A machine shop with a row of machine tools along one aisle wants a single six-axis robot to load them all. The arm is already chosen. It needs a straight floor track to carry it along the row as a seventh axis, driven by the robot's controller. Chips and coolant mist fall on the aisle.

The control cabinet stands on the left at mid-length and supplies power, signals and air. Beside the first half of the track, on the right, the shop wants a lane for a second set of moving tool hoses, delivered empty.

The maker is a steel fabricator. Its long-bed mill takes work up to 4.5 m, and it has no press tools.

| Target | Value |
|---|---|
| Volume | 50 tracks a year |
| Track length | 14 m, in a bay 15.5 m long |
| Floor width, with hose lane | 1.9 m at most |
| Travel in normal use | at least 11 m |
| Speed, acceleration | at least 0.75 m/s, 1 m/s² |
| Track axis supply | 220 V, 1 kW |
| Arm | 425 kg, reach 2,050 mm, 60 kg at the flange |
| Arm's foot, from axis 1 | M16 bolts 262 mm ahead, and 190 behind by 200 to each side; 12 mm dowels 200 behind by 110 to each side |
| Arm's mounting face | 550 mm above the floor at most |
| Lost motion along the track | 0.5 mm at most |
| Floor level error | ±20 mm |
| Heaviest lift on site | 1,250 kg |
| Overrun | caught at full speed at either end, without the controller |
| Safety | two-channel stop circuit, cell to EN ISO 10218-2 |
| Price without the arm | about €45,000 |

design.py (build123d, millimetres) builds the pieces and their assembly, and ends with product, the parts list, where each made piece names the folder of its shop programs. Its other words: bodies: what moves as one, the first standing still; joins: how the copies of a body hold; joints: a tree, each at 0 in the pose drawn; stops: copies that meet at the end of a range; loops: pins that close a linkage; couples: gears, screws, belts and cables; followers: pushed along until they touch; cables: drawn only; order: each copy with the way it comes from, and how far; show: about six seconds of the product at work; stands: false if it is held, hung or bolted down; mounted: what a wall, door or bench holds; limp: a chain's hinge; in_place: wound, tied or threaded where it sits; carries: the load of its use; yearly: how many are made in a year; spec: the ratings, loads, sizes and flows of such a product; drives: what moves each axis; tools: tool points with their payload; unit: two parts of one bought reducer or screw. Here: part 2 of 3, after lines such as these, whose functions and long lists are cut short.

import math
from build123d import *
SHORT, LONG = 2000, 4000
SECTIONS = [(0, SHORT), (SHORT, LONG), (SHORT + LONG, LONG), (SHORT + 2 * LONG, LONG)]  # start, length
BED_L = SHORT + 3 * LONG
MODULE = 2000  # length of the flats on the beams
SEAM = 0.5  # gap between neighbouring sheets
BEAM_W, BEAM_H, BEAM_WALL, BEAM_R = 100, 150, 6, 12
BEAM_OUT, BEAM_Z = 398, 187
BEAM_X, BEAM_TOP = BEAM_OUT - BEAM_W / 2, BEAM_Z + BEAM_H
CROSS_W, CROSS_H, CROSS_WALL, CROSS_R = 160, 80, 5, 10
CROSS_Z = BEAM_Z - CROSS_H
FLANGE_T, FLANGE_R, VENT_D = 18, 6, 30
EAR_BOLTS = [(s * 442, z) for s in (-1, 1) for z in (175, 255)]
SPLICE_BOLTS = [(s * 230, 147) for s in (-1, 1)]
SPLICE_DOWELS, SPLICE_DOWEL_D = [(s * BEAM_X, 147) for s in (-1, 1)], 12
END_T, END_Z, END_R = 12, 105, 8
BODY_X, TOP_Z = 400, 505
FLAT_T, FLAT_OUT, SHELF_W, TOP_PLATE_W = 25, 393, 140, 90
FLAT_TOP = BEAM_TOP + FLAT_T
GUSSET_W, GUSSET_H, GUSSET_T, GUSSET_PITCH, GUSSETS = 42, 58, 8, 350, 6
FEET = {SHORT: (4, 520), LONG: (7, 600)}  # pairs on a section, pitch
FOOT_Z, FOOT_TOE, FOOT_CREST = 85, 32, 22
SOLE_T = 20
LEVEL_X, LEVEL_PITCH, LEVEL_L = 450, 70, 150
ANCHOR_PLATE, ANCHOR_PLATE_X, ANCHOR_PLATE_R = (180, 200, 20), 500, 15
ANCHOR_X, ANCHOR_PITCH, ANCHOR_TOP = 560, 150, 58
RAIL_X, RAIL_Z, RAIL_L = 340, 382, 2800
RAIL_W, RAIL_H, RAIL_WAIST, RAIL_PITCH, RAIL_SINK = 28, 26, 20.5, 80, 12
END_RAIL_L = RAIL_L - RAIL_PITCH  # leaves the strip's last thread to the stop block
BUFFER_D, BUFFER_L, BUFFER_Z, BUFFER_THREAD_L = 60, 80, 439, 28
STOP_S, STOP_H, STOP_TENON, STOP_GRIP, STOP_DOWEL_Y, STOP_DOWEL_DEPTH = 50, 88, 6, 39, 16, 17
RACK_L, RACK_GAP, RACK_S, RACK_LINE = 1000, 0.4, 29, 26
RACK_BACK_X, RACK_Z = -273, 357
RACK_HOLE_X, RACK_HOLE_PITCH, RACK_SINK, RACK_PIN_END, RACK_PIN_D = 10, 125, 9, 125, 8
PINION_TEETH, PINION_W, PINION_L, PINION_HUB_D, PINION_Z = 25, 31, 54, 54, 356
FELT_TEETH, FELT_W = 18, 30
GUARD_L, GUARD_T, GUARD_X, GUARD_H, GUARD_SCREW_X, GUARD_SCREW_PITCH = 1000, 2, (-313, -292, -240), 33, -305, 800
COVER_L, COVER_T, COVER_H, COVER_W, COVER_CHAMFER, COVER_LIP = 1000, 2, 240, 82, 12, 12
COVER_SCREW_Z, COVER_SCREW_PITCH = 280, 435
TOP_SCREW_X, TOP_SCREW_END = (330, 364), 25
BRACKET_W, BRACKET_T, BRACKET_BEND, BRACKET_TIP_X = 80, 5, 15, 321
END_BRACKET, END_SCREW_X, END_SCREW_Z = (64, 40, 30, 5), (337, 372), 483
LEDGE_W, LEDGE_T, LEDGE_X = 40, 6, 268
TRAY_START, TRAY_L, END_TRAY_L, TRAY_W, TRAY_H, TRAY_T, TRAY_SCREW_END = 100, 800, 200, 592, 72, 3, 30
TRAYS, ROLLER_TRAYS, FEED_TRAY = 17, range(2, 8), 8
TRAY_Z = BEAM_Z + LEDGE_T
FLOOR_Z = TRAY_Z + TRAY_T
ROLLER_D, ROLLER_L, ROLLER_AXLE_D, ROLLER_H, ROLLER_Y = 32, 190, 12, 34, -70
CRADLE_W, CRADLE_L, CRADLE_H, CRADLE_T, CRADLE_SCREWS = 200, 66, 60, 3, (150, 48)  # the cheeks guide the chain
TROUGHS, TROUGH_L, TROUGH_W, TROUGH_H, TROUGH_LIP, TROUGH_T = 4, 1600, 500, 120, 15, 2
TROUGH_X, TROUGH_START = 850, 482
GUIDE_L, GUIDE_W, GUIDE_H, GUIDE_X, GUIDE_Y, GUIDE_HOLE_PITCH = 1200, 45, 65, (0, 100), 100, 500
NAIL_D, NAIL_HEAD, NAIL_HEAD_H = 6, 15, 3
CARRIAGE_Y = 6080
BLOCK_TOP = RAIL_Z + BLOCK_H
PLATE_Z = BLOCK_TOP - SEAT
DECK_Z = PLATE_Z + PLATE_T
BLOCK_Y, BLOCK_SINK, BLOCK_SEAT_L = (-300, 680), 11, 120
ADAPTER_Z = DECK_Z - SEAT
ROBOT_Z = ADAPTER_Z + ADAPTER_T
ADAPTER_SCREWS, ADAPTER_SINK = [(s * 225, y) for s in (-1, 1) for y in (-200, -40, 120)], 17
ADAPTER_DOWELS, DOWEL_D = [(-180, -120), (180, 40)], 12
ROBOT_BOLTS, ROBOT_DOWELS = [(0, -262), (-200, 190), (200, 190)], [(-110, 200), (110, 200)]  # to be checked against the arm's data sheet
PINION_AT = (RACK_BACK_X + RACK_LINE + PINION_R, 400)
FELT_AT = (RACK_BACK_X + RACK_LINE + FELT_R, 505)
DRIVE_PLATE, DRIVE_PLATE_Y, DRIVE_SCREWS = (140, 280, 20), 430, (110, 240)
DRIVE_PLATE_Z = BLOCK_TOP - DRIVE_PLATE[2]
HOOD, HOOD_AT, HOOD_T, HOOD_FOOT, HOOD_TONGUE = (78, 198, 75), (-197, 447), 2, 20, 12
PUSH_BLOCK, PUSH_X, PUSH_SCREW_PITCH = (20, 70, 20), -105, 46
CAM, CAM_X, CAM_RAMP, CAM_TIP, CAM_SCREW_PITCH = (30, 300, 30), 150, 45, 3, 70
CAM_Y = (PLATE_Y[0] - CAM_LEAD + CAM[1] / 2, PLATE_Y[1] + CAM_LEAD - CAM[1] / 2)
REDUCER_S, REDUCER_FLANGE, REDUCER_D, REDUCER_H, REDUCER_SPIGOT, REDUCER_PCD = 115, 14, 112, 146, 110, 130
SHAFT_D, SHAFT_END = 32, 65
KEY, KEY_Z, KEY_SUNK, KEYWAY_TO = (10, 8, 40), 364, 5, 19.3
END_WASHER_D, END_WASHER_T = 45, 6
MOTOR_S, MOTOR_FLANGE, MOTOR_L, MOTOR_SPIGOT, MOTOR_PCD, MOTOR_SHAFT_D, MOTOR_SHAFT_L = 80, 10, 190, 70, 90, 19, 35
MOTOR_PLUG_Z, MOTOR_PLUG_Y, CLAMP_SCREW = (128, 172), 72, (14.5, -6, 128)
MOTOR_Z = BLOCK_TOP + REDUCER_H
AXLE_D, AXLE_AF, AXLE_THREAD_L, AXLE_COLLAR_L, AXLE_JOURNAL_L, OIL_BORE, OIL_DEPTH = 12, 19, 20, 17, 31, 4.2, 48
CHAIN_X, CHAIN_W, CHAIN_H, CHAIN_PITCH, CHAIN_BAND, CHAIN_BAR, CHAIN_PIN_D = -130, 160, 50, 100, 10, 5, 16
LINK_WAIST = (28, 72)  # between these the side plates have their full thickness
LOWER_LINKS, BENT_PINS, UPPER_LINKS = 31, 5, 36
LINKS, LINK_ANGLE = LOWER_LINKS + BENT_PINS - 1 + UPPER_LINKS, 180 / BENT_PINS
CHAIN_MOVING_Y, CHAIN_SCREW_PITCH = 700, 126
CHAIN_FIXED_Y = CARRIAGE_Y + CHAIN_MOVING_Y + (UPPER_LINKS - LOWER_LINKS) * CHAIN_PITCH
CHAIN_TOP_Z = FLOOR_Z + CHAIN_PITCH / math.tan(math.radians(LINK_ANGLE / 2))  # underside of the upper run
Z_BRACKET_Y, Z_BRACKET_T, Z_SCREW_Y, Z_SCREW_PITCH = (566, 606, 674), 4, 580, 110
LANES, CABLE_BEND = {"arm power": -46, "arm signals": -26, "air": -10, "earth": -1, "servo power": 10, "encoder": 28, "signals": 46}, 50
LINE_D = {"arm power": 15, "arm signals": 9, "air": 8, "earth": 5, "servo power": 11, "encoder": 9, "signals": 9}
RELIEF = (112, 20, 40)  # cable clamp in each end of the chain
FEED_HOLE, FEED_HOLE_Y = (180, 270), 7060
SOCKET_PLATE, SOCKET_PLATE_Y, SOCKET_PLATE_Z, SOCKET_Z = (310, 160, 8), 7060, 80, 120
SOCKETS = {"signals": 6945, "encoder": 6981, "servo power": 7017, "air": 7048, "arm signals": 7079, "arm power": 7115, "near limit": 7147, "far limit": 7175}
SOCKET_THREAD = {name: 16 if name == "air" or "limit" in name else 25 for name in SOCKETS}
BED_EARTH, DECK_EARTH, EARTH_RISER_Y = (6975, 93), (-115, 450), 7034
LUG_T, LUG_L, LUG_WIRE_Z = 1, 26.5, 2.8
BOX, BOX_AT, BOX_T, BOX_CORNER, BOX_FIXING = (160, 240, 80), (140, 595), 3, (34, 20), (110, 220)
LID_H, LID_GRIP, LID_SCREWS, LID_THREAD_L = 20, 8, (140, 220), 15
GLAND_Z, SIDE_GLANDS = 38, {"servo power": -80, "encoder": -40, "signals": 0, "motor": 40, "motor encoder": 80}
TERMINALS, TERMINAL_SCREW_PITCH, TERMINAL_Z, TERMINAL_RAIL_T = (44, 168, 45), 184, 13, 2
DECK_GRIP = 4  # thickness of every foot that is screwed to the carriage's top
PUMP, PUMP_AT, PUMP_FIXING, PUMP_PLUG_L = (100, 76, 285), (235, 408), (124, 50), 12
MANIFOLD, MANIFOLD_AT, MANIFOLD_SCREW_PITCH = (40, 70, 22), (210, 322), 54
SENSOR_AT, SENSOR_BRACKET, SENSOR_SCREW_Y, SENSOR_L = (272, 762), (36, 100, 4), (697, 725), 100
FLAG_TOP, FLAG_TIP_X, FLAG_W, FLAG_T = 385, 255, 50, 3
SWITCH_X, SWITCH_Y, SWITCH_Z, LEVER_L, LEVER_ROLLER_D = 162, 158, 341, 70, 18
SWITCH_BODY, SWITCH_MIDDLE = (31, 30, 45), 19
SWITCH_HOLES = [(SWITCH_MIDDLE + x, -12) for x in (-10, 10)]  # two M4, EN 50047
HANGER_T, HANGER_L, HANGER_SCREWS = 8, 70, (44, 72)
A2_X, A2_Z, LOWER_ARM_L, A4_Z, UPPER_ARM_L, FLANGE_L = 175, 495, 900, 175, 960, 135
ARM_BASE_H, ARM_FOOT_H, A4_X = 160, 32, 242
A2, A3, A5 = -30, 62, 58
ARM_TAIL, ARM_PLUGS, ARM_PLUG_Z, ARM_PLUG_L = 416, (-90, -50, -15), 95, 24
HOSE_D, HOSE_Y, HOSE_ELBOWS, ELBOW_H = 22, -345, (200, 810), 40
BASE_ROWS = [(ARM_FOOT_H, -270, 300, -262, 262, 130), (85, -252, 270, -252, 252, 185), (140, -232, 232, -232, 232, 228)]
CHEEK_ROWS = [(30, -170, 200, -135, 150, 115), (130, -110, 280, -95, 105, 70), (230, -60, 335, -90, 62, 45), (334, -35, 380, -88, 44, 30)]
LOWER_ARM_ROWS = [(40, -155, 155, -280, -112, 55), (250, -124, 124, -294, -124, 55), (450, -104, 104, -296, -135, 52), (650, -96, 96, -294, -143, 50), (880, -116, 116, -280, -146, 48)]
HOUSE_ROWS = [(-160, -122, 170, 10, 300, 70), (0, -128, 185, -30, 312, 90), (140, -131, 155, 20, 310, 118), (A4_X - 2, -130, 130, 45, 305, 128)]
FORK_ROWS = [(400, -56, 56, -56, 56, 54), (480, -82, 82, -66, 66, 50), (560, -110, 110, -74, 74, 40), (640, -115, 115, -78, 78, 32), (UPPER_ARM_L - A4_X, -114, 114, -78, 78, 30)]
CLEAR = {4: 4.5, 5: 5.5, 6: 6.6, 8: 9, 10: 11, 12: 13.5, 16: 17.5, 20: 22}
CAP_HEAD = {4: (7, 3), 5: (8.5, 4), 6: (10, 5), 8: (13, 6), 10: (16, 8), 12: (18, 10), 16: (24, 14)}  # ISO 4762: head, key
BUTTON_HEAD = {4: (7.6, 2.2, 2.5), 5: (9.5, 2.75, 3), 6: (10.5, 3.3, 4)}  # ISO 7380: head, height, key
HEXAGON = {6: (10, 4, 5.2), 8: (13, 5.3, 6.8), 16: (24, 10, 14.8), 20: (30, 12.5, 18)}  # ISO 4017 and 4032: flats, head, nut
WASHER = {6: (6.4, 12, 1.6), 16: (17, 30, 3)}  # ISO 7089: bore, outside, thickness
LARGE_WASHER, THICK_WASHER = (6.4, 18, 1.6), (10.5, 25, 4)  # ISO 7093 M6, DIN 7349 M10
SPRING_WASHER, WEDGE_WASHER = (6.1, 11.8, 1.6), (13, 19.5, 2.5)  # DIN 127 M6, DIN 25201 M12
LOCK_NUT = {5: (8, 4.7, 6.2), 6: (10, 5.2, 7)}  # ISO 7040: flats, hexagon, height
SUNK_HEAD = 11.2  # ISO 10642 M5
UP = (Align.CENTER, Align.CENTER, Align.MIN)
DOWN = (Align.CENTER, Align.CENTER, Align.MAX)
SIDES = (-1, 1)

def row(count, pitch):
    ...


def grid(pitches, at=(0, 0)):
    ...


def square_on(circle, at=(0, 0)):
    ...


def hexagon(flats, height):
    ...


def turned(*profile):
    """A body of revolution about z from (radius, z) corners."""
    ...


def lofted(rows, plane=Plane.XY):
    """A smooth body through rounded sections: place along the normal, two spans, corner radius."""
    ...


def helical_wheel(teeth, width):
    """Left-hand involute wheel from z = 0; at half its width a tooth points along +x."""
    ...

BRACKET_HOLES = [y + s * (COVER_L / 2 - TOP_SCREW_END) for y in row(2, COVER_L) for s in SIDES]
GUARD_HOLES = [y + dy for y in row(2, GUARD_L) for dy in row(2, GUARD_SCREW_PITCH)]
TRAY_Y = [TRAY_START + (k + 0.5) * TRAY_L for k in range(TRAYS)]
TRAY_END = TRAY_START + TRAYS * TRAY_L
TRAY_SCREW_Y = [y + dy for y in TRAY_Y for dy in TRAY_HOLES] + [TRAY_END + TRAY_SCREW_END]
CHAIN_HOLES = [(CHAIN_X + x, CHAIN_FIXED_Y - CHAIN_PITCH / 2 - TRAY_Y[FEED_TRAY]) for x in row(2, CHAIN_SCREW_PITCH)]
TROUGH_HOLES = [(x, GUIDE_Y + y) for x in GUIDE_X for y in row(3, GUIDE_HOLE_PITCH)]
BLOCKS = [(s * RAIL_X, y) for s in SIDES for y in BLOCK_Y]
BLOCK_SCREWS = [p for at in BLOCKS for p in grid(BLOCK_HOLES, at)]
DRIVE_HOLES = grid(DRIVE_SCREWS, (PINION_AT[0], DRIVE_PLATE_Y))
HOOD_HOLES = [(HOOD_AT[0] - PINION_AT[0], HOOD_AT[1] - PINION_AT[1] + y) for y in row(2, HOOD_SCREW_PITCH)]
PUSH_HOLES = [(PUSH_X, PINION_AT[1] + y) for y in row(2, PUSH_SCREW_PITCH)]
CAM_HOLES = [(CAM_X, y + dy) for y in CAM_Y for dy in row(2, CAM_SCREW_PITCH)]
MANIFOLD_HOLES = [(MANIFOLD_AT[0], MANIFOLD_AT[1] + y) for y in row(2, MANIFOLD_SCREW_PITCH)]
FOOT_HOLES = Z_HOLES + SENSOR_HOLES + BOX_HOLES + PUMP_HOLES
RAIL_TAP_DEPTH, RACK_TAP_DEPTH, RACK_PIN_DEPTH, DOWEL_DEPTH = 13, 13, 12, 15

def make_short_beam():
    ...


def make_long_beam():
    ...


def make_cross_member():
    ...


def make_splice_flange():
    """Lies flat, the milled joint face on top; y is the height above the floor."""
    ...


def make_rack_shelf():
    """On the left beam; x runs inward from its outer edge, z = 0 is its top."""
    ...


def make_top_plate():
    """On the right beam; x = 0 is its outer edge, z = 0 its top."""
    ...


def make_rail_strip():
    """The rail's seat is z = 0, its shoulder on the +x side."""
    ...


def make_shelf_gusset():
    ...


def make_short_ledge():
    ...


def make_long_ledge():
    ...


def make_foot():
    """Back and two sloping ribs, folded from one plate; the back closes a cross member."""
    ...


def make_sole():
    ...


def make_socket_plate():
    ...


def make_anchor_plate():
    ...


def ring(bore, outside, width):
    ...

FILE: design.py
def make_reducer_housing():
    with BuildPart() as housing:
        with BuildSketch():
            RectangleRounded(REDUCER_S, REDUCER_S, 12)
        extrude(amount=REDUCER_FLANGE)
        spigot = REDUCER_SPIGOT / 2 - 0.02
        add(turned((0, -12), (spigot - 1, -12), (spigot, -11), (spigot, 0), (REDUCER_D / 2, 0), (REDUCER_D / 2, 100), (46, 106), (0, 106)))
        with BuildSketch(Plane.XY.offset(REDUCER_H)):  # motor adapter
            RectangleRounded(MOTOR_S, MOTOR_S, 8)
        extrude(amount=-44)
        add(turned((0, -12), (20.5, -12), (20.5, -6), (40, -6), (40, 40), (47, 40), (47, 96), (24, 96), (24, REDUCER_H - 5), (MOTOR_SPIGOT / 2, REDUCER_H - 5),
                   (MOTOR_SPIGOT / 2, REDUCER_H - 0.5), (MOTOR_SPIGOT / 2 + 0.5, REDUCER_H), (0, REDUCER_H)), mode=Mode.SUBTRACT)
        with Locations(*square_on(REDUCER_PCD)):
            Hole(CLEAR[8] / 2)
        with Locations(*[(x, y, REDUCER_H) for x, y in square_on(MOTOR_PCD)]):
            Hole(6 / 2, 14)
        with Locations(Location(CLAMP_SCREW, (90, 0, 0))):  # access to the clamp screw
            Cylinder(6, MOTOR_S, align=UP, mode=Mode.SUBTRACT)
    return housing.part


def make_reducer_output():
    """Output shaft and planet carrier."""
    r, shoulder = SHAFT_D / 2 - 0.01, PINION_Z + PINION_L - BLOCK_TOP
    with BuildPart() as shaft:
        add(turned((6, -SHAFT_END), (r - 1, -SHAFT_END), (r, 1 - SHAFT_END), (r, shoulder), (19.97, shoulder), (19.97, 40), (26, 40), (26, 42), (44, 42), (44, 54), (0, 54),
                   (0, 28 - SHAFT_END), (6, 28 - SHAFT_END)))
        with Locations((0, 0, 54)):
            with PolarLocations(28, 3):
                Cylinder(18, 38, align=UP)
        with BuildSketch(Plane.YZ.offset(SHAFT_D / 2 - KEY_SUNK)):
            with Locations((0, KEY_Z + KEY[2] / 2 - BLOCK_TOP)):
                SlotOverall(KEY[2], KEY[0], rotation=90)
        extrude(amount=KEY[1], mode=Mode.SUBTRACT)
    return shaft.part


def make_reducer_input():
    """Sun shaft with the slit hub that clamps the motor's shaft."""
    r, floor = MOTOR_SHAFT_D / 2, REDUCER_H - MOTOR_SHAFT_L - 1
    with BuildPart() as hub:
        add(turned((0, 54.5), (9.5, 54.5), (9.5, 97), (23.95, 97), (23.95, 108), (22, 108), (22, 138), (r + 0.5, 138), (r, 137.5), (r, floor), (0, floor)))
        with Locations((0, 0, 118)):
            Box(50, 1.5, 20, align=UP, mode=Mode.SUBTRACT)
        with Locations(Location(CLAMP_SCREW, (90, 0, 0))):
            add(turned((0, -30), (5 / 2, -30), (5 / 2, CLAMP_SCREW[1]), (CLEAR[5] / 2, CLAMP_SCREW[1]), (CLEAR[5] / 2, 0), (4.75, 0), (4.75, 30), (0, 30)), mode=Mode.SUBTRACT)
    return hub.part


def make_reducer_bearing():  # taper roller bearing 30208
    return ring(40, 80, 20)


def make_key():
    with BuildPart() as key:
        with BuildSketch():
            SlotOverall(KEY[2], KEY[0])
        extrude(amount=KEY[1])
        chamfer(key.edges().group_by(Axis.Z)[0] + key.edges().group_by(Axis.Z)[-1], 0.5)
    return key.part


def make_servo_housing():
    with BuildPart() as housing:
        with BuildSketch():
            RectangleRounded(MOTOR_S, MOTOR_S, 8)
            with Locations(*square_on(MOTOR_PCD)):
                Circle(CLEAR[6] / 2, mode=Mode.SUBTRACT)
        extrude(amount=MOTOR_FLANGE)
        with BuildSketch(Plane.XY.offset(MOTOR_FLANGE)):
            Rectangle(MOTOR_S, MOTOR_S)
            with Locations(*grid((MOTOR_S, MOTOR_S))):  # flutes for the screws
                RectangleRounded(29, 29, 6.5, mode=Mode.SUBTRACT)
        extrude(amount=MOTOR_L - MOTOR_FLANGE - 35)
        Cylinder(37, MOTOR_L, align=UP)
        chamfer(housing.edges().sort_by(Axis.Z)[-1], 3)
        Cylinder(MOTOR_SPIGOT / 2 - 0.02, 3, align=DOWN)
        with Locations(*[Location((0, 30, z), (-90, 0, 0)) for z in MOTOR_PLUG_Z]):  # keyed plugs: power with brake, and encoder
            Cylinder(12, MOTOR_PLUG_Y - 30, align=UP)
        add(turned((0, -3), (10.5, -3), (10.5, 2), (23.5, 2), (23.5, 16), (35, 16), (35, 108), (23.5, 108), (23.5, 122), (32, 122), (32, MOTOR_L - 4), (0, MOTOR_L - 4)), mode=Mode.SUBTRACT)
    return housing.part


def make_servo_stator():
    return turned((23, 20), (32, 20), (32, 30), (35, 30), (35, 94), (32, 94), (32, 104), (23, 104), (23, 94), (21, 94), (21, 30), (23, 30))


def make_servo_rotor():
    r = MOTOR_SHAFT_D / 2
    return turned((0, -MOTOR_SHAFT_L), (r - 0.5, -MOTOR_SHAFT_L), (r, 0.5 - MOTOR_SHAFT_L), (r, 0), (9.98, 0), (9.98, 16), (13, 16), (13, 30), (20.5, 30), (20.5, 94),
                  (13, 94), (13, 108), (9.98, 108), (9.98, 152), (4.5, 152), (4.5, 176), (0, 176))


def make_servo_bearing():  # ball bearing 6204
    return ring(20, 47, 14)


def make_servo_brake():
    return ring(20.2, 64, 26)


def make_servo_encoder():
    return ring(9.2, 64, 20)


def make_felt_gear():
    with BuildPart() as gear:
        add(helical_wheel(FELT_TEETH, FELT_W))
        Hole((AXLE_D + 0.1) / 2)
    return gear.part


def make_oil_fitting():
    with BuildPart() as fitting:
        add(hexagon(9, 5))
        add(turned((0, -4), (2.5, -4), (2.5, 0), (4.2, 0), (4.2, 16), (0, 16)))
        Hole(1)
    return fitting.part


def make_oil_pump():
    """Foot, base, stem and the pump head above the tank."""
    width, depth, height = PUMP
    with BuildPart() as pump:
        with BuildSketch():
            RectangleRounded(PUMP_FIXING[0] + 16, depth, 6)
            with GridLocations(*PUMP_FIXING, 2, 2):
                Circle(CLEAR[6] / 2, mode=Mode.SUBTRACT)
        extrude(amount=4)
        with BuildSketch():
            RectangleRounded(width, depth, 12)
        extrude(amount=70)
        with Locations(Location((-width / 2, 0, GLAND_Z), (0, -90, 0))):  # keyed plug
            Cylinder(7, PUMP_PLUG_L, align=UP)
        Cylinder(8, height - 20, align=UP)
        with BuildSketch(Plane.XY.offset(height)):
            RectangleRounded(width - 10, depth, 20)
        extrude(amount=-85)
        fillet(pump.edges().group_by(Axis.Z)[-1], 10)
    return pump.part


def make_oil_tank():
    with BuildPart() as tank:
        with BuildSketch(Plane.XY.offset(70)):
            RectangleRounded(PUMP[0] - 12, PUMP[1] - 2, 24)
            RectangleRounded(PUMP[0] - 18, PUMP[1] - 8, 21, mode=Mode.SUBTRACT)
        extrude(amount=PUMP[2] - 155)
    return tank.part


MANIFOLD_PORTS, PORT_Z, PORT_L = [(-1, -24), (-1, 0), (1, -18), (1, 18), (-1, 24)], 9, 10


def make_oil_distributor():
    with BuildPart() as block:
        Box(*MANIFOLD, align=UP)
        with Locations((0, 0, MANIFOLD[2]), *[Location((s * MANIFOLD[0] / 2, y, PORT_Z), (0, s * 90, 0)) for s, y in MANIFOLD_PORTS]):
            add(hexagon(10, PORT_L))
        with GridLocations(0, MANIFOLD_SCREW_PITCH, 1, 2):
            Hole(CLEAR[6] / 2)
    return block.part


def chain_sides(eyes, pins):
    """Both cranked side plates of a link: eyes outside at y = 0, pins inside one pitch further on."""
    inner, middle, outer = CHAIN_W / 2 - CHAIN_BAND, (CHAIN_W - CHAIN_BAND) / 2, CHAIN_W / 2
    with BuildPart() as sides:
        with BuildSketch(Plane.YZ.offset(inner)):
            with Locations((CHAIN_PITCH / 2, 0)):
                Rectangle(LINK_WAIST[1] - LINK_WAIST[0], CHAIN_H)
        extrude(amount=CHAIN_BAND)
        if eyes:
            with BuildSketch(Plane.YZ.offset(outer)):
                SlotCenterPoint((LINK_WAIST[0] / 2, 0), (0, 0), CHAIN_H)
                Circle(CHAIN_PIN_D / 2 + 0.1, mode=Mode.SUBTRACT)
            extrude(amount=middle + 0.1 - outer)
        if pins:
            with BuildSketch(Plane.YZ.offset(inner)):
                SlotCenterPoint(((LINK_WAIST[1] + CHAIN_PITCH) / 2, 0), (CHAIN_PITCH, 0), CHAIN_H)
            extrude(amount=middle - 0.1 - inner)
            with BuildSketch(Plane.YZ.offset(inner)):
                with Locations((CHAIN_PITCH, 0)):
                    Circle(CHAIN_PIN_D / 2)
            extrude(amount=CHAIN_BAND)
        mirror(about=Plane.YZ)
    return sides.part


def make_chain_link():
    with BuildPart() as link:
        add(chain_sides(True, True))
        with Locations(*[(0, CHAIN_PITCH / 2, z) for z in row(2, CHAIN_H - CHAIN_BAR - 4)]):  # crossbars
            Box(CHAIN_W - 2 * CHAIN_BAND, 34, CHAIN_BAR)
    return link.part


def chain_end(fixed):
    with BuildPart() as end:
        add(chain_sides(not fixed, fixed))
        with Locations((0, CHAIN_PITCH / 2, (CHAIN_H - CHAIN_BAR) / 2 * (-1 if fixed else 1))):
            Box(CHAIN_W - 2 * CHAIN_BAND, LINK_WAIST[1] - LINK_WAIST[0], CHAIN_BAR)
            with GridLocations(CHAIN_SCREW_PITCH, 0, 2, 1):
                Hole(CLEAR[6] / 2)
        with Locations((0, CHAIN_PITCH / 2, 0)):
            Box(*RELIEF)
        for line, x in LANES.items():
            with Locations(Location((x, 0, 0), (90, 0, 0))):
                Hole(LINE_D[line] / 2)
    return end.part


def make_chain_fixed_end():
    return chain_end(True)


def make_chain_moving_end():
    return chain_end(False)


def make_edge_grommet():
    with BuildPart() as grommet:
        with BuildSketch(Plane.XY.offset(-2)):
            RectangleRounded(FEED_HOLE[0] + 10, FEED_HOLE[1] + 10, 25)
            RectangleRounded(FEED_HOLE[0] - 4, FEED_HOLE[1] - 4, 18, mode=Mode.SUBTRACT)
        extrude(amount=TRAY_T + 4)
        with BuildSketch():
            RectangleRounded(FEED_HOLE[0] + 20, FEED_HOLE[1] + 20, 25)
            RectangleRounded(*FEED_HOLE, 20, mode=Mode.SUBTRACT)
        extrude(amount=TRAY_T, mode=Mode.SUBTRACT)
    return grommet.part


SOCKET_TAIL = 14


def panel_socket(thread):
    with BuildPart() as socket:
        add(hexagon(thread + 4, 5))
        r = thread / 2
        add(turned((0, -SOCKET_TAIL), (r - 0.8, -SOCKET_TAIL), (r, 0.8 - SOCKET_TAIL), (r, 2), (r - 1, 2), (r - 1, 22), (r - 3, 22), (r - 3, 10), (0, 10)))
        with Locations((r - 3, 0, 10)):  # key
            Box(2, 2, 10, align=UP)
    return socket.part


def make_air_coupling():
    r = SOCKET_THREAD["air"] / 2
    with BuildPart() as coupling:
        add(hexagon(20, 5))
        add(turned((0, -SOCKET_TAIL), (r - 0.8, -SOCKET_TAIL), (r, 0.8 - SOCKET_TAIL), (r, 2), (r - 1, 2), (r - 1, 18), (0, 18)))
        Hole(6 / 2)
    return coupling.part


def make_earth_lug():
    with BuildPart() as lug:
        with BuildSketch():
            Circle(12 / 2)
            Rectangle(15, 5.6, align=(Align.MIN, Align.CENTER))
            Circle(6.4 / 2, mode=Mode.SUBTRACT)
        extrude(amount=LUG_T)
        with Locations(Location((LUG_L, 0, LUG_WIRE_Z), (0, 90, 0))):
            Cylinder(6.7 / 2, 13.5, align=DOWN)
    return lug.part


GLAND_L, GLAND_FLATS = {12: 21, 20: 27}, {12: 15, 20: 25}


def gland(thread, cable):
    r, top = thread / 2, GLAND_L[thread]
    with BuildPart() as body:
        add(turned((0, -9), (r - 0.7, -9), (r, -8.3), (r, top - 8), (r + 1, top - 8), (r + 1, top - 4), (r - 2, top), (0, top)))
        add(hexagon(GLAND_FLATS[thread], 5))
        with Locations((0, 0, 7)):
            add(hexagon(GLAND_FLATS[thread], top - 14))
        Hole(cable / 2)
    return body.part


def box_shell(height):
    """Open at the top; the screws stand in solid corners, outside the seal."""
    with BuildPart() as shell:
        with BuildSketch():
            RectangleRounded(*BOX[:2], 8)
        extrude(amount=height)
        with BuildSketch(Plane.XY.offset(BOX_T)):
            Rectangle(BOX[0] - 2 * BOX_T, BOX[1] - 2 * BOX_T)
            with GridLocations(*BOX[:2], 2, 2):
                RectangleRounded(2 * BOX_CORNER[0], 2 * BOX_CORNER[1], 8, mode=Mode.SUBTRACT)
        extrude(amount=height, mode=Mode.SUBTRACT)
    return shell.part


def make_junction_box():
    with BuildPart() as box:
        add(box_shell(BOX[2]))
        with Locations(*[(0, y, TERMINAL_Z) for y in row(2, TERMINAL_SCREW_PITCH)]):
            Cylinder(7, TERMINAL_Z - BOX_T, align=DOWN)
            Hole(6 / 2, TERMINAL_Z - BOX_T)
        with Locations((0, 0, BOX[2])):
            with GridLocations(*BOX_FIXING, 2, 2):
                CounterBoreHole(CLEAR[6] / 2, 12 / 2, BOX[2] - DECK_GRIP)
            with GridLocations(*LID_SCREWS, 2, 2):
                Hole(6 / 2, LID_THREAD_L)
        with BuildSketch(Plane.YZ.offset(-BOX[0] / 2)):  # M20 glands
            with Locations(*[(y, GLAND_Z) for y in SIDE_GLANDS.values()]):
                Circle(20.2 / 2)
        extrude(amount=BOX_T, mode=Mode.SUBTRACT)
        with Locations(Location((0, 0, GLAND_Z), (90, 0, 0))):  # M12 glands
            Hole(12.2 / 2)
    return box.part


def make_box_lid():
    """Lies on its top."""
    with BuildPart() as lid:
        add(box_shell(LID_H))
        with Locations(*[Location((x, y, 0), (180, 0, 0)) for x, y in grid(LID_SCREWS)]):
            CounterBoreHole(CLEAR[6] / 2, 11 / 2, LID_H - LID_GRIP)
    return lid.part


def make_terminal_rail():
    width, length, height = TERMINALS
    with BuildPart() as strip:
        Box(35, TERMINAL_SCREW_PITCH + 14, TERMINAL_RAIL_T, align=UP)  # top-hat rail EN 60715, drawn flat
        with Locations((0, 0, TERMINAL_RAIL_T)):
            with GridLocations(0, 6, 1, length // 6):
                Box(width, 5.6, height - 2, align=UP)
        with GridLocations(0, TERMINAL_SCREW_PITCH, 1, 2):
            Hole(CLEAR[6] / 2)
    return strip.part


def make_home_sensor():
    return turned((0, 0), (8, 0), (8, 6), (9, 6), (9, SENSOR_L - 14), (6, SENSOR_L - 14), (6, SENSOR_L), (0, SENSOR_L))


def make_limit_switch():
    """The origin is where the lever's shaft leaves the head."""
    width, depth, height = SWITCH_BODY
    with BuildPart() as switch:
        with Locations((SWITCH_MIDDLE, 0, -2)):
            Box(width, depth, height, align=DOWN)
        fillet(switch.edges().filter_by(Axis.Y), 3)
        Box(width, 26, 24, align=(Align.MIN, Align.CENTER, Align.CENTER))
        with Locations((SWITCH_MIDDLE, 0, -2 - height)):  # plug
            Cylinder(7, 14, align=DOWN)
        with Locations(Rot(0, 90, 0)):
            add(turned((0, 0), (4.05, 0), (4.05, 14.9), (6.1, 14.9), (6.1, 20.1), (0, 20.1)), mode=Mode.SUBTRACT)
        with Locations(*[Location((x, 0, z), (90, 0, 0)) for x, z in SWITCH_HOLES]):
            Hole(CLEAR[4] / 2)
    return switch.part


def make_switch_lever():
    with BuildPart() as lever:
        with Locations(Rot(0, 90, 0)):
            add(turned((0, -10), (9, -10), (9, -0.5), (4, -0.5), (4, 15), (6, 15), (6, 20), (0, 20)))
        with BuildSketch(Plane.YZ.offset(-8)):
            SlotCenterPoint((0, LEVER_L / 2), (0, LEVER_L), 12)
        extrude(amount=5)
        with BuildSketch(Plane.YZ.offset(-8)):
            with Locations((0, LEVER_L)):
                Circle(LEVER_ROLLER_D / 2)
        extrude(amount=-9)
    return lever.part


LIMIT_CABLE_D, CLIP_REACH = 6, 13


def make_cable_clip():
    r = LIMIT_CABLE_D / 2
    with BuildPart() as clip:
        with BuildSketch(Plane.XZ):
            Polygon((-CLIP_REACH, 0), (7, 0), (7, 2), (-CLIP_REACH, 2), align=None)
            with Locations((-CLIP_REACH, r + 1.2)):
                Circle(r + 1.1)
                Circle(r + 0.1, mode=Mode.SUBTRACT)
        extrude(amount=6, both=True)
        Hole(CLEAR[5] / 2)
    return clip.part


# ==== The bought arm, each link about its own axis; the links are drawn solid

def make_arm_base():
    _, x0, x1, y0, y1, r = BASE_ROWS[0]
    bolts = [(-y, x) for x, y in ROBOT_BOLTS]
    with BuildPart() as base:
        with BuildSketch(Plane.YZ.offset(-ARM_TAIL)):  # connector housing
            with Locations((0, 78)):
                RectangleRounded(250, 140, 25)
        extrude(amount=230)
        with Locations(*[Location((-ARM_TAIL, y, ARM_PLUG_Z), (0, -90, 0)) for y in ARM_PLUGS]):
            Cylinder(15, ARM_PLUG_L, align=UP)
        with BuildSketch():
            with Locations(((x0 + x1) / 2, 0)):
                RectangleRounded(x1 - x0, y1 - y0, r)
        extrude(amount=ARM_FOOT_H)
        add(lofted(BASE_ROWS))
        Cylinder(224, ARM_BASE_H, align=UP)
        with BuildSketch(Plane.XY.offset(ARM_FOOT_H - 2)):  # bolt pockets
            for x, y in bolts:
                with Locations(Location((x * 1.1, y * 1.1), math.degrees(math.atan2(y, x)))):
                    RectangleRounded(120, 84, 24)
        extrude(amount=ARM_BASE_H, mode=Mode.SUBTRACT)
        with Locations(*bolts):
            Hole(CLEAR[16] / 2)
        with Locations(*[(-y, x) for x, y in ROBOT_DOWELS]):
            Hole(DOWEL_D / 2, DOWEL_DEPTH + 2)
        with Locations((0, 0, ARM_BASE_H)):
            Hole(120.05, 41)
    return base.part


def barrel(radius, y0, y1, edge):
    """A joint's housing about y, with rounded rims."""
    with BuildPart() as drum:
        with BuildSketch(Plane.XZ.offset(-y0)):
            Circle(radius)
        extrude(amount=y0 - y1)
        fillet(drum.edges().filter_by(GeomType.CIRCLE), edge)
    return drum.part


def casing(size, edge):
    with BuildPart() as box:
        Box(*size)
        fillet(box.edges(), edge)
    return box.part


def make_arm_frame():
    axis = (A2_X, 0, A2_Z - ARM_BASE_H)
    with BuildPart() as frame:
        add(turned((0, -40), (120, -40), (120, 0), (222, 0), (234, 6), (234, 28), (226, 36), (0, 36)))
        with Locations((0, 0, 36)):  # gearbox screws
            with PolarLocations(214, 16, 11.25):
                Cylinder(9, 12, align=UP)
        add(lofted(CHEEK_ROWS))
        with Locations(axis):
            add(barrel(232, -98, 54, 22))
            with Locations((0, 200, 50)):  # motor cover, axis 2
                add(casing((200, 330, 205), 24))
        with Locations(Location((A2_X, 54, axis[2]), (-90, 0, 0))):
            with PolarLocations(194, 12, 15):
                Cylinder(9, 10, align=UP)
        with Locations((-95, 110, 165)):  # motor, axis 1
            add(casing((140, 140, 290), 20))
        with Locations(Location((A2_X, -98, axis[2]), (90, 0, 0))):
            Hole(100.05, 41)
    return frame.part


def make_lower_arm():
    with BuildPart() as arm:
        add(lofted(LOWER_ARM_ROWS))
        add(barrel(178, -290, -100, 40))
        with Locations((0, 0, LOWER_ARM_L)):
            add(barrel(136, -288, -140, 34))
        with Locations(Location((0, -100, 0), (-90, 0, 0))):
            add(turned((0, 0), (130, 0), (130, 2), (100, 2), (100, 42), (0, 42)))
        with Locations(Location((0, -140, LOWER_ARM_L), (-90, 0, 0))):
            add(turned((0, 0), (98, 0), (98, 2), (80, 2), (80, 42), (0, 42)))
        for z in HOSE_ELBOWS:  # the harness runs inside the arm between these
            with BuildSketch(Plane.XY.offset(z)):
                SlotCenterPoint((0, HOSE_Y + 35), (0, HOSE_Y), HOSE_D + 20)
            extrude(amount=ELBOW_H / 2, both=True)
    return arm.part


def make_arm_house():
    with BuildPart() as house:
        add(lofted(HOUSE_ROWS, Plane.YZ))
        add(barrel(150, -138, 110, 20))
        with Locations((-10, 160, 10)):  # motor cover, axis 3
            add(casing((220, 170, 290), 36))
        with Locations((-215, 28, 180)):  # cover of the wrist motors
            add(casing((190, 310, 255), 28))
        with Locations(Location((0, -138, 0), (90, 0, 0))):
            Hole(80.05, 41)
        with Locations(Location((A4_X - 2, 0, A4_Z), (0, 90, 0))):
            Hole(70.05, 61)
    return house.part


def make_upper_arm():
    wrist = UPPER_ARM_L - A4_X
    with BuildPart() as arm:
        with BuildSketch():
            with BuildLine():
                Polyline((470, 61), (470, 0), (-62, 0), (-62, 70), (-2, 70), (-2, 120), (2, 126), (34, 126))
                Spline((34, 126), (100, 104), (190, 72), (300, 63), (470, 61), tangents=((1, -0.1), (1, 0)))
            make_face()
        revolve(axis=Axis.X)
        add(lofted(FORK_ROWS, Plane.YZ))
        with Locations((wrist, 0, 0)):
            add(barrel(84, -120, 120, 20))
            Box(280, 128, 200, mode=Mode.SUBTRACT)
            Cylinder(35.05, 182, rotation=(90, 0, 0), mode=Mode.SUBTRACT)
    return arm.part


def make_wrist():
    with BuildPart() as wrist:
        add(barrel(74, -63.9, 63.9, 10))
        Cylinder(35, 180, rotation=(90, 0, 0))
        with Locations(Rot(0, 90, 0)):
            add(turned((0, 0), (52, 0), (52, 85), (58, 92), (58, FLANGE_L - 20), (30.05, FLANGE_L - 20), (30.05, FLANGE_L - 46), (0, FLANGE_L - 46)))
    return wrist.part


def make_tool_flange():
    """ISO 9409-1-100-6-M8; z = 0 is the tool face."""
    with BuildPart() as flange:
        add(turned((0, -45), (30, -45), (30, -20), (62.5, -20), (62.5, -1), (61.5, 0), (31.5, 0), (31.5, -6), (0, -6)))
        with PolarLocations(50, 6, 30):
            Hole(8 / 2, 14)
        with Locations((50, 0)):
            Hole(8 / 2, 10)
    return flange.part


# ==== Fasteners

def shank(d, length):
    return turned((0, -length), (d / 2 - 0.6, -length), (d / 2, 0.6 - length), (d / 2, 0), (0, 0))


def cap_screw(d, length):
    head, key = CAP_HEAD[d]
    with BuildPart() as screw:
        Cylinder(head / 2, d, align=UP)
        chamfer(screw.edges().sort_by(Axis.Z)[-1], d / 11)
        add(shank(d, length))
        with BuildSketch(Plane.XY.offset(d)):
            RegularPolygon(key / 2, 6, major_radius=False)
        extrude(amount=-0.55 * d, mode=Mode.SUBTRACT)
    return screw.part


def button_screw(d, length):
    head, height, key = BUTTON_HEAD[d]
    with BuildPart() as screw:
        add(turned((0, 0), (head / 2, 0), (head / 2, 0.15 * height), (0.42 * head, 0.55 * height), (0.22 * head, height), (0, height)))
        add(shank(d, length))
        with BuildSketch(Plane.XY.offset(height)):
            RegularPolygon(key / 2, 6, major_radius=False)
        extrude(amount=-0.7 * height, mode=Mode.SUBTRACT)
    return screw.part


def sunk_screw(d, length):
    with BuildPart() as screw:
        Cone(d / 2, SUNK_HEAD / 2, (SUNK_HEAD - d) / 2, align=DOWN)
        add(shank(d, length))
        with BuildSketch():
            RegularPolygon(3 / 2, 6, major_radius=False)
        extrude(amount=-2, mode=Mode.SUBTRACT)
    return screw.part


def hex_bolt(d, length):
    with BuildPart() as bolt:
        add(hexagon(*HEXAGON[d][:2]))
        add(shank(d, length))
    return bolt.part


def nut(d, flats=None, height=None):
    with BuildPart() as body:
        add(hexagon(flats or HEXAGON[d][0], height or HEXAGON[d][2]))
        Hole(d / 2)
    return body.part


def dowel(d, length):
    with BuildPart() as pin:
        Cylinder(d / 2, length, align=UP)
        chamfer(pin.edges().filter_by(GeomType.CIRCLE), d / 10)
    return pin.part


def lock_nut(d):
    flats, body_h, height = LOCK_NUT[d]
    with BuildPart() as body:
        add(hexagon(flats, body_h))
        with Locations((0, 0, body_h)):
            Cone(0.47 * flats, 0.4 * flats, height - body_h, align=UP)
        Hole(d / 2)
    return body.part


def washer(bore, outside, thick):
    with BuildPart() as disc:
        Cylinder(outside / 2, thick, align=UP)
        Hole(bore / 2)
    return disc.part


def make_floor_anchor():  # drawn from the concrete up
    with BuildPart() as stud:
        Cylinder(16 / 2, ANCHOR_TOP, align=UP)
        chamfer(stud.edges().sort_by(Axis.Z)[-1], 1.5)
    return stud.part


def make_trough_anchor():  # drawn from the concrete up
    r, grip = NAIL_HEAD / 2, 2 * TROUGH_T
    return turned((0, 0), (NAIL_D / 2, 0), (NAIL_D / 2, grip), (r, grip), (r, grip + 1), (r / 2, grip + NAIL_HEAD_H), (0, grip + NAIL_HEAD_H))


def make_anchor_nut():  # flange nut DIN 6923 M16
    with BuildPart() as body:
        add(hexagon(HEXAGON[16][0], 16))
        add(turned((0, 0), (17, 0), (17, 2.4), (11, 5), (0, 5)))
        Hole(16 / 2)
    return body.part


# ==== Places of the copies

TO_X, FROM_X, TO_Y, FROM_Y, OVER = (0, 90, 0), (0, -90, 0), (-90, 0, 0), (90, 0, 0), (180, 0, 0)  # where a piece's +z points


def at(x, y, z, turn=(0, 0, 0)):
    return Location((x, y, z), turn)


def riding(x, y, z, turn=(0, 0, 0)):
    return at(x, CARRIAGE_Y + y, z, turn)


def pairs(x, ys, z, turn=(0, 0, 0)):
    """On the right side, and turned about on the left."""
    return [at(s * x, y, z, (0, 0, 90 - 90 * s)) * Rot(*turn) for y in ys for s in SIDES]


def along_bed(pitch):
    return [BED_L / 2 + y for y in row(BED_L // pitch, pitch)]


def middles(length):
    return [start + size / 2 for start, size in SECTIONS if size == length]


def pin_angle(pin, travel=0):
    """How far the chain is bent at a pin, counted from 1 at the fixed end; the bend moves at half the carriage's speed."""
    into_bend = pin - LOWER_LINKS - travel / (2 * CHAIN_PITCH)
    return LINK_ANGLE * max(0, min(1, into_bend, BENT_PINS + 1 - into_bend))


def chain_places():
    places = [at(CHAIN_X, CHAIN_FIXED_Y - CHAIN_PITCH, FLOOR_Z + CHAIN_H / 2)]
    for pin in range(1, LINKS + 2):
        places.append(places[-1] * at(0, CHAIN_PITCH, 0, (pin_angle(pin), 0, 0)))
    return places


CHAIN_AT = chain_places()
FOOT_Y = [start + size / 2 + y for start, size in SECTIONS for y in row(*FEET[size])]
LEVEL_Y, ANCHOR_Y = ([y + dy for y in FOOT_Y for dy in row(2, pitch)] for pitch in (LEVEL_PITCH, ANCHOR_PITCH))
SPLICE_Y = [start for start, _ in SECTIONS[1:]]
MODULE_Y, COVER_Y = along_bed(MODULE), along_bed(COVER_L)
JOINT_Y = range(COVER_L, BED_L, COVER_L)
ROLLER_AT = [TRAY_Y[k] + ROLLER_Y for k in (*ROLLER_TRAYS, FEED_TRAY)]
TROUGH_Y = [TROUGH_START + (k + 0.5) * TROUGH_L - SEAM / 2 for k in range(TROUGHS)]
SWITCH_AT = (SWITCH_Y, BED_L - SWITCH_Y)
FLAG_Y = MODULE - SWITCH_Y
ENDS = (at(0, 0, 0), at(0, BED_L, 0, (0, 0, 180)))
END_BRACKET_X = BRACKET_TIP_X + END_BRACKET[0] / 2
CLIP_Y = [y for y in TRAY_SCREW_Y[1::2] if abs(y - FEED_HOLE_Y) > 200]
HANGER_X, HANGER_Z = FLAT_OUT - TOP_PLATE_W, FLAT_TOP - FLAT_T / 2
SOCKET_X = -BEAM_OUT - SOCKET_PLATE[2]
BOX_LEFT, BOX_TOP = BOX_AT[0] - BOX[0] / 2, DECK_Z + BOX[2]
AXLE_END_Z = DRIVE_PLATE_Z - AXLE_COLLAR_L - AXLE_JOURNAL_L
PUSH_Z, PUSH_L = PLATE_Z - PUSH_BLOCK[2] / 2, 60
SENSOR_Z = FLAG_TOP + 4
EARTH_AT = [Plane((-BEAM_OUT, *BED_EARTH), (0, 1, 0), (1, 0, 0)).location, riding(*DECK_EARTH, DECK_Z, (0, 0, 90))]
LUG_AT = [place * Pos(0, 0, WASHER[6][2]) for place in EARTH_AT]
STOP_AT = [end * at(s * RAIL_X, 0, RAIL_Z) for end in ENDS for s in SIDES]
SIDE_GLAND_AT = [riding(BOX_LEFT, BOX_AT[1] + y, DECK_Z + GLAND_Z, FROM_X) for y in SIDE_GLANDS.values()]
END_GLAND_AT = [riding(BOX_AT[0], BOX_AT[1] + s * BOX[1] / 2, DECK_Z + GLAND_Z, turn) for s, turn in ((-1, FROM_Y), (1, TO_Y))]

ARM_BASE_AT = riding(0, 0, ROBOT_Z, (0, 0, -90))
ARM_FRAME_AT = ARM_BASE_AT * Pos(0, 0, ARM_BASE_H)
LOWER_ARM_AT = ARM_BASE_AT * at(A2_X, 0, A2_Z, (0, A2, 0))
ARM_HOUSE_AT = LOWER_ARM_AT * at(0, 0, LOWER_ARM_L, (0, A3, 0))
UPPER_ARM_AT = ARM_HOUSE_AT * Pos(A4_X, 0, A4_Z)
WRIST_AT = UPPER_ARM_AT * at(UPPER_ARM_L - A4_X, 0, 0, (0, A5, 0))
TOOL_AT = WRIST_AT * at(FLANGE_L, 0, 0, TO_X)

PLACES = {
    "Short beam": pairs(BEAM_X, middles(SHORT), BEAM_Z + BEAM_H / 2),
    "Long beam": pairs(BEAM_X, middles(LONG), BEAM_Z + BEAM_H / 2),
    "Cross member": [at(0, y, CROSS_Z + CROSS_H / 2) for y in FOOT_Y],
    "Splice flange": [place for start, size in SECTIONS for place in (at(0, start, 0, FROM_Y), at(0, start + size, 0, (90, 180, 0)))],
    "Rack shelf": [at(-FLAT_OUT, y, FLAT_TOP) for y in MODULE_Y],
    "Top plate": [at(FLAT_OUT, y, FLAT_TOP) for y in MODULE_Y],
    "Rail strip": pairs(RAIL_X, MODULE_Y, RAIL_Z),
    "Shelf gusset": [at(BEAM_W - BEAM_OUT, y + dy, BEAM_TOP, FROM_Y) for y in MODULE_Y for dy in row(GUSSETS, GUSSET_PITCH)],
    "Short ledge": [at(s * LEDGE_X, y, TRAY_Z) for y in middles(SHORT) for s in SIDES],
    "Long ledge": [at(s * LEDGE_X, y, TRAY_Z) for y in middles(LONG) for s in SIDES],
    "Foot": pairs(BEAM_OUT, FOOT_Y, FOOT_Z),
    "Sole": pairs(BEAM_OUT, FOOT_Y, FOOT_Z),
    "Socket plate": [at(-BEAM_OUT, SOCKET_PLATE_Y, SOCKET_PLATE_Z, (90, -90, 0))],
    "Anchor plate": pairs(ANCHOR_PLATE_X, FOOT_Y, 0),
    "Floor anchor": pairs(ANCHOR_X, ANCHOR_Y, 0),
    "Anchor nut": pairs(ANCHOR_X, ANCHOR_Y, ANCHOR_PLATE[2]),
    "Levelling screw": pairs(LEVEL_X, LEVEL_Y, LEVEL_L),
    "Levelling nut": pairs(LEVEL_X, LEVEL_Y, FOOT_Z - HEXAGON[20][2]),
    "Lock nut": pairs(LEVEL_X, LEVEL_Y, FOOT_Z + SOLE_T),
    "Splice dowel": [at(x, y + s * DOWEL_DEPTH, z, (90 * s, 0, 0)) for y in SPLICE_Y for s, (x, z) in zip(SIDES, SPLICE_DOWELS)],
    "Splice washer": [at(x, y - FLANGE_T, z, FROM_Y) for y in SPLICE_Y for x, z in EAR_BOLTS + SPLICE_BOLTS],
    "Splice nut": [at(x, y + FLANGE_T, z, TO_Y) for y in SPLICE_Y for x, z in EAR_BOLTS + SPLICE_BOLTS],
    "End plate": [end * Rot(*FROM_Y) for end in ENDS],
    "Ear washer": [end * at(x, -END_T, z, FROM_Y) for end in ENDS for x, z in EAR_BOLTS],
    "Ear nut": [end * at(x, FLANGE_T, z, TO_Y) for end in ENDS for x, z in EAR_BOLTS],
    "Stop block": STOP_AT,
    "Stop dowel": [place * Pos(0, STOP_DOWEL_Y, -RAIL_TAP_DEPTH) for place in STOP_AT],
    "Stop screw": [place * Pos(0, RAIL_PITCH / 2, STOP_GRIP) for place in STOP_AT],
    "Buffer": [place * at(0, STOP_S, BUFFER_Z - RAIL_Z, TO_Y) for place in STOP_AT],
    "Buffer washer": [end * at(s * RAIL_X, -END_T, BUFFER_Z, FROM_Y) for end in ENDS for s in SIDES],
    "Rail": pairs(RAIL_X, along_bed(RAIL_L)[1:-1], RAIL_Z),
    "End rail": pairs(RAIL_X, (RAIL_L - END_RAIL_L / 2, BED_L - RAIL_L + END_RAIL_L / 2), RAIL_Z),
    "Rail screw": pairs(RAIL_X, along_bed(RAIL_PITCH)[1:-1], RAIL_Z + RAIL_H - RAIL_SINK),
    "Rack": [at(RACK_BACK_X, y, RACK_Z) for y in range(RACK_L, BED_L, RACK_L)],
    "Half rack": [at(RACK_BACK_X, y, RACK_Z) for y in (RACK_L / 4, BED_L - RACK_L / 4)],
    "Rack screw": [at(RACK_BACK_X + RACK_HOLE_X, y, RACK_Z + RACK_S - RACK_SINK) for y in along_bed(RACK_HOLE_PITCH)],
    "Rack pin": [at(RACK_BACK_X + RACK_HOLE_X, y, RACK_Z - RACK_PIN_DEPTH)
                 for y in (RACK_PIN_END, *[joint + s * RACK_PIN_END for joint in along_bed(RACK_L) for s in SIDES], BED_L - RACK_PIN_END)],
    "Rack guard": [at(GUARD_SCREW_X, y, FLAT_TOP) for y in along_bed(GUARD_L)],
    "Guard screw": [at(GUARD_SCREW_X, y + dy, FLAT_TOP + GUARD_T) for y in MODULE_Y for dy in GUARD_HOLES],
    "Rail cover": pairs(BODY_X, COVER_Y, TOP_Z),
    "Cover side screw": pairs(BODY_X, [y + dy for y in COVER_Y for dy in row(3, COVER_SCREW_PITCH)], COVER_SCREW_Z, TO_X),
    "Cover top screw": [place for x in TOP_SCREW_X for place in pairs(x, [y + dy for y in MODULE_Y for dy in BRACKET_HOLES], TOP_Z)],
    "Cover bracket": pairs(BEAM_OUT, JOINT_Y, TOP_Z - COVER_T),

    "Bracket screw": pairs(BEAM_OUT, [y + s * TOP_SCREW_END for y in JOINT_Y for s in SIDES], HANGER_Z, TO_X),
    "Left end bracket": [end * at(-END_BRACKET_X, 0, TOP_Z - COVER_T, (0, 180, 0)) for end in ENDS],
    "Right end bracket": [end * at(END_BRACKET_X, 0, TOP_Z - COVER_T, (0, 180, 0)) for end in ENDS],
    "End bracket screw": [end * at(s * x, -END_T, END_SCREW_Z, FROM_Y) for end in ENDS for s in SIDES for x in END_SCREW_X],
    "Floor tray": [at(0, y, TRAY_Z) for k, y in enumerate(TRAY_Y) if k not in (*ROLLER_TRAYS, FEED_TRAY)],
    "Roller tray": [at(0, TRAY_Y[k], TRAY_Z) for k in ROLLER_TRAYS],
    "Feed tray": [at(0, TRAY_Y[FEED_TRAY], TRAY_Z)],
    "End tray": [at(0, TRAY_END + END_TRAY_L / 2, TRAY_Z)],
    "Tray screw": [at(s * LEDGE_X, y, FLOOR_Z) for y in TRAY_SCREW_Y for s in SIDES if s < 0 or y not in CLIP_Y],
    "Cable clip": [at(LEDGE_X, y, FLOOR_Z) for y in CLIP_Y],
    "Clip screw": [at(LEDGE_X, y, FLOOR_Z + 2) for y in CLIP_Y],
    "Edge grommet": [at(CHAIN_X, FEED_HOLE_Y, TRAY_Z)],
    "Roller bracket": [at(CHAIN_X, y, FLOOR_Z) for y in ROLLER_AT],
    "Roller bracket screw": [at(*p, TRAY_Z, OVER) for y in ROLLER_AT for p in grid(CRADLE_SCREWS, (CHAIN_X, y))],
    "Roller bracket nut": [at(*p, FLOOR_Z + CRADLE_T) for y in ROLLER_AT for p in grid(CRADLE_SCREWS, (CHAIN_X, y))],
    "Roller": [at(CHAIN_X, y, FLOOR_Z + ROLLER_H, TO_X) for y in ROLLER_AT],
    "Roller screw": [at(CHAIN_X + s * CRADLE_W / 2, y, FLOOR_Z + ROLLER_H, (0, 90 * s, 0)) for y in ROLLER_AT for s in SIDES],
    "Limit switch": [at(SWITCH_X, y, SWITCH_Z) for y in SWITCH_AT],
    "Switch screw": [at(SWITCH_X + x, y - SWITCH_BODY[1] / 2, SWITCH_Z + z, FROM_Y) for y in SWITCH_AT for x, z in SWITCH_HOLES],
    "Home flag": [at(HANGER_X, FLAG_Y + sum(HANGER_SCREWS) / 2, HANGER_Z)],
    "Hanger screw": [at(HANGER_X - HANGER_T, y + dy, HANGER_Z, FROM_X) for y in SWITCH_AT for dy in HANGER_SCREWS],
    "Flag screw": [at(HANGER_X - FLAG_T, FLAG_Y + dy, HANGER_Z, FROM_X) for dy in HANGER_SCREWS],
    **{name: [at(SOCKET_X, SOCKETS[line], SOCKET_Z, FROM_X) for line in lines] for name, lines in (
        ("Power socket", ("arm power", "servo power")), ("Signal socket", ("arm signals", "encoder", "signals")), ("Limit socket", ("near limit", "far limit")), ("Air coupling", ("air",)))},
    "Trough": [at(TROUGH_X, y, 0) for y in TROUGH_Y],
    "Trough end": [at(TROUGH_X, TROUGH_START, 0, FROM_Y)],
    "Chain guide": [at(TROUGH_X + x, y + GUIDE_Y, TROUGH_T) for y in TROUGH_Y for x in GUIDE_X],
    "Trough anchor": [at(TROUGH_X + x, y + dy, 0) for y in TROUGH_Y for x, dy in TROUGH_HOLES],
    "Chain fixed end": CHAIN_AT[:1],
    "Chain link": CHAIN_AT[1:-1],
    "Fixed end screw": [at(x, TRAY_Y[FEED_TRAY] + y, FLOOR_Z + CHAIN_BAR) for x, y in CHAIN_HOLES],
    "Fixed end nut": [at(x, TRAY_Y[FEED_TRAY] + y, TRAY_Z, OVER) for x, y in CHAIN_HOLES],
    "Earth washer": EARTH_AT,
    "Earth lug": LUG_AT,
    "Earth lock washer": [place * Pos(0, 0, LUG_T) for place in LUG_AT],
    "Earth screw": [place * Pos(0, 0, LUG_T + SPRING_WASHER[2]) for place in LUG_AT],
}
PLACES |= {"Roller axle": PLACES["Roller"], "Switch lever": PLACES["Limit switch"], "Switch bracket": PLACES["Limit switch"]}
PLACES |= {f"{kind} screw": [place * Pos(0, 0, WASHER[16][2]) for place in PLACES[f"{kind} washer"]] for kind in ("Splice", "Ear", "Buffer")}

ON_CARRIAGE = {
    "Carriage plate": [riding(0, 0, DECK_Z)],
    "Ball block": [riding(x, y, RAIL_Z, (0, 0, 180 * (y > 0))) for x, y in BLOCKS],
    "Block screw": [riding(*p, DECK_Z - BLOCK_SINK) for p in BLOCK_SCREWS],
    "Robot adapter": [riding(0, 0, ROBOT_Z)],
    "Adapter dowel": [riding(*p, ADAPTER_Z - DOWEL_DEPTH) for p in ADAPTER_DOWELS],
    "Adapter screw": [riding(*p, ROBOT_Z - ADAPTER_SINK) for p in ADAPTER_SCREWS],
    "Robot dowel": [riding(*p, ROBOT_Z - DOWEL_DEPTH) for p in ROBOT_DOWELS],
    "Robot washer": [riding(*p, ROBOT_Z + ARM_FOOT_H - 2) for p in ROBOT_BOLTS],
    "Robot bolt": [riding(*p, ROBOT_Z + ARM_FOOT_H - 2 + WASHER[16][2]) for p in ROBOT_BOLTS],
    "Arm base": [ARM_BASE_AT],
    "Reducer plate": [riding(*PINION_AT, BLOCK_TOP)],
    "Reducer plate washer": [riding(*p, DECK_Z) for p in DRIVE_HOLES],
    "Reducer plate screw": [riding(*p, DECK_Z + THICK_WASHER[2]) for p in DRIVE_HOLES],
    "Push block": [riding(PUSH_X, PINION_AT[1], PLATE_Z, OVER)],
    "Push block screw": [riding(*p, PLATE_Z - PUSH_BLOCK[2], OVER) for p in PUSH_HOLES],
    "Push screw": [riding(PINION_AT[0] + DRIVE_PLATE[0] / 2 + PUSH_L, PINION_AT[1], PUSH_Z, TO_X)],
    "Push nut": [riding(PUSH_X + PUSH_BLOCK[0] / 2, PINION_AT[1], PUSH_Z, TO_X)],
    "Switch cam": [riding(CAM_X, y, PLATE_Z, OVER) for y in CAM_Y],
    "Cam screw": [riding(*p, PLATE_Z - CAM[2] + RACK_SINK, OVER) for p in CAM_HOLES],
    "Reducer housing": [riding(*PINION_AT, BLOCK_TOP)],
    "Reducer bearing": [riding(*PINION_AT, BLOCK_TOP + z) for z in (-6, 20)],
    "Reducer screw": [riding(*p, BLOCK_TOP + REDUCER_FLANGE) for p in square_on(REDUCER_PCD, PINION_AT)],
    "Servo housing": [riding(*PINION_AT, MOTOR_Z)],
    "Servo stator": [riding(*PINION_AT, MOTOR_Z)],
    "Servo bearing": [riding(*PINION_AT, MOTOR_Z + z) for z in (2, 108)],
    "Servo brake": [riding(*PINION_AT, MOTOR_Z + 124)],
    "Servo encoder": [riding(*PINION_AT, MOTOR_Z + 158)],
    "Servo screw": [riding(*p, MOTOR_Z + MOTOR_FLANGE) for p in square_on(MOTOR_PCD, PINION_AT)],
    "Felt axle": [riding(*FELT_AT, DRIVE_PLATE_Z)],
    "Felt washer": [riding(*FELT_AT, AXLE_END_Z, OVER)],
    "Felt lock washer": [riding(*FELT_AT, AXLE_END_Z - LARGE_WASHER[2], OVER)],
    "Felt screw": [riding(*FELT_AT, AXLE_END_Z - LARGE_WASHER[2] - SPRING_WASHER[2], OVER)],
    "Pinion guard": [riding(*HOOD_AT, DRIVE_PLATE_Z - HOOD[2])],
    "Pinion guard screw": [riding(*PINION_AT, DRIVE_PLATE_Z) * at(*p, -HOOD_T, OVER) for p in HOOD_HOLES],
    "Oil fitting": [riding(*FELT_AT, DRIVE_PLATE_Z + AXLE_THREAD_L)],
    "Oil pump": [riding(*PUMP_AT, DECK_Z)],
    "Oil tank": [riding(*PUMP_AT, DECK_Z)],
    "Oil distributor": [riding(*MANIFOLD_AT, DECK_Z)],
    "Distributor screw": [riding(*p, DECK_Z + MANIFOLD[2]) for p in MANIFOLD_HOLES],
    "Chain bracket": [riding(CHAIN_X, Z_SCREW_Y, DECK_Z)],
    "Chain moving end": CHAIN_AT[-1:],
    "Moving end screw": [riding(x, CHAIN_MOVING_Y - CHAIN_PITCH / 2, CHAIN_TOP_Z + CHAIN_BAR) for x, _ in CHAIN_HOLES],
    "Moving end nut": [riding(x, CHAIN_MOVING_Y - CHAIN_PITCH / 2, CHAIN_TOP_Z - Z_BRACKET_T, OVER) for x, _ in CHAIN_HOLES],
    "Sensor bracket": [riding(*SENSOR_AT, DECK_Z)],
    "Home sensor": [riding(*SENSOR_AT, SENSOR_Z)],
    "Sensor nut": [riding(*SENSOR_AT, DECK_Z + SENSOR_BRACKET[2]), riding(*SENSOR_AT, DECK_Z, OVER)],
    "Deck screw": [riding(*p, DECK_Z + DECK_GRIP) for p in FOOT_HOLES],
    "Junction box": [riding(*BOX_AT, DECK_Z)],
    "Terminal rail": [riding(*BOX_AT, DECK_Z + TERMINAL_Z)],
    "Terminal screw": [riding(BOX_AT[0], BOX_AT[1] + y, DECK_Z + TERMINAL_Z + TERMINAL_RAIL_T) for y in row(2, TERMINAL_SCREW_PITCH)],
    "Box lid": [riding(*BOX_AT, BOX_TOP + LID_H, OVER)],
    "Lid screw": [riding(*p, BOX_TOP + LID_GRIP) for p in grid(LID_SCREWS, BOX_AT)],
    "Large gland": SIDE_GLAND_AT,
    "Large gland nut": [place * at(0, 0, -BOX_T, OVER) for place in SIDE_GLAND_AT],
    "Small gland": END_GLAND_AT,
    "Small gland nut": [place * at(0, 0, -BOX_T, OVER) for place in END_GLAND_AT],
}
ON_PINION = {
    "Reducer output": [riding(*PINION_AT, BLOCK_TOP)],
    "Key": [riding(PINION_AT[0] + SHAFT_D / 2 - KEY_SUNK, PINION_AT[1], KEY_Z + KEY[2] / 2, TO_X)],
    "Pinion": [riding(*PINION_AT, PINION_Z)],
    "End washer": [riding(*PINION_AT, PINION_Z, OVER)],
    "Pinion lock washer": [riding(*PINION_AT, PINION_Z - END_WASHER_T, OVER)],
    "Pinion screw": [riding(*PINION_AT, PINION_Z - END_WASHER_T - WEDGE_WASHER[2], OVER)],
}
ON_ROTOR = {
    "Reducer input": [riding(*PINION_AT, BLOCK_TOP)],
    "Clamp screw": [riding(*PINION_AT, BLOCK_TOP) * at(*CLAMP_SCREW, FROM_Y)],
    "Servo rotor": [riding(*PINION_AT, MOTOR_Z)],
}
ARM_LINKS = {"Arm frame": [ARM_FRAME_AT], "Lower arm": [LOWER_ARM_AT], "Arm house": [ARM_HOUSE_AT], "Upper arm": [UPPER_ARM_AT], "Wrist": [WRIST_AT], "Tool flange": [TOOL_AT]}
PLACES |= ON_CARRIAGE | ON_PINION | ON_ROTOR | ARM_LINKS | {"Felt gear": [riding(*FELT_AT, RACK_Z + (RACK_S - FELT_W) / 2)]}


def placed(name, piece):
    return [place * piece for place in PLACES[name]]


if __name__ == "__main__":
    assembly = Compound(children=[
        *placed("Short beam", make_short_beam()),  # Short beam
        *placed("Long beam", make_long_beam()),  # Long beam
        *placed("Cross member", make_cross_member()),  # Cross member
        *placed("Splice flange", make_splice_flange()),  # Splice flange
        *placed("Rack shelf", make_rack_shelf()),  # Rack shelf
        *placed("Top plate", make_top_plate()),  # Top plate
        *placed("Rail strip", make_rail_strip()),  # Rail strip
        *placed("Shelf gusset", make_shelf_gusset()),  # Shelf gusset
        *placed("Short ledge", make_short_ledge()),  # Short ledge
        *placed("Long ledge", make_long_ledge()),  # Long ledge
        *placed("Foot", make_foot()),  # Foot
        *placed("Sole", make_sole()),  # Sole
        *placed("Socket plate", make_socket_plate()),  # Socket plate
        *placed("Anchor plate", make_anchor_plate()),  # Anchor plate
        *placed("Floor anchor", make_floor_anchor()),  # Floor anchor
        *placed("Anchor nut", make_anchor_nut()),  # Anchor nut
        *placed("Levelling screw", hex_bolt(20, LEVEL_L)),  # Levelling screw
        *placed("Levelling nut", nut(20)),  # Levelling nut
        *placed("Lock nut", nut(20)),  # Lock nut
        *placed("Splice dowel", dowel(12, 28)),  # Splice dowel
        *placed("Splice washer", washer(*WASHER[16])),  # Splice washer
        *placed("Splice nut", nut(16)),  # Splice nut
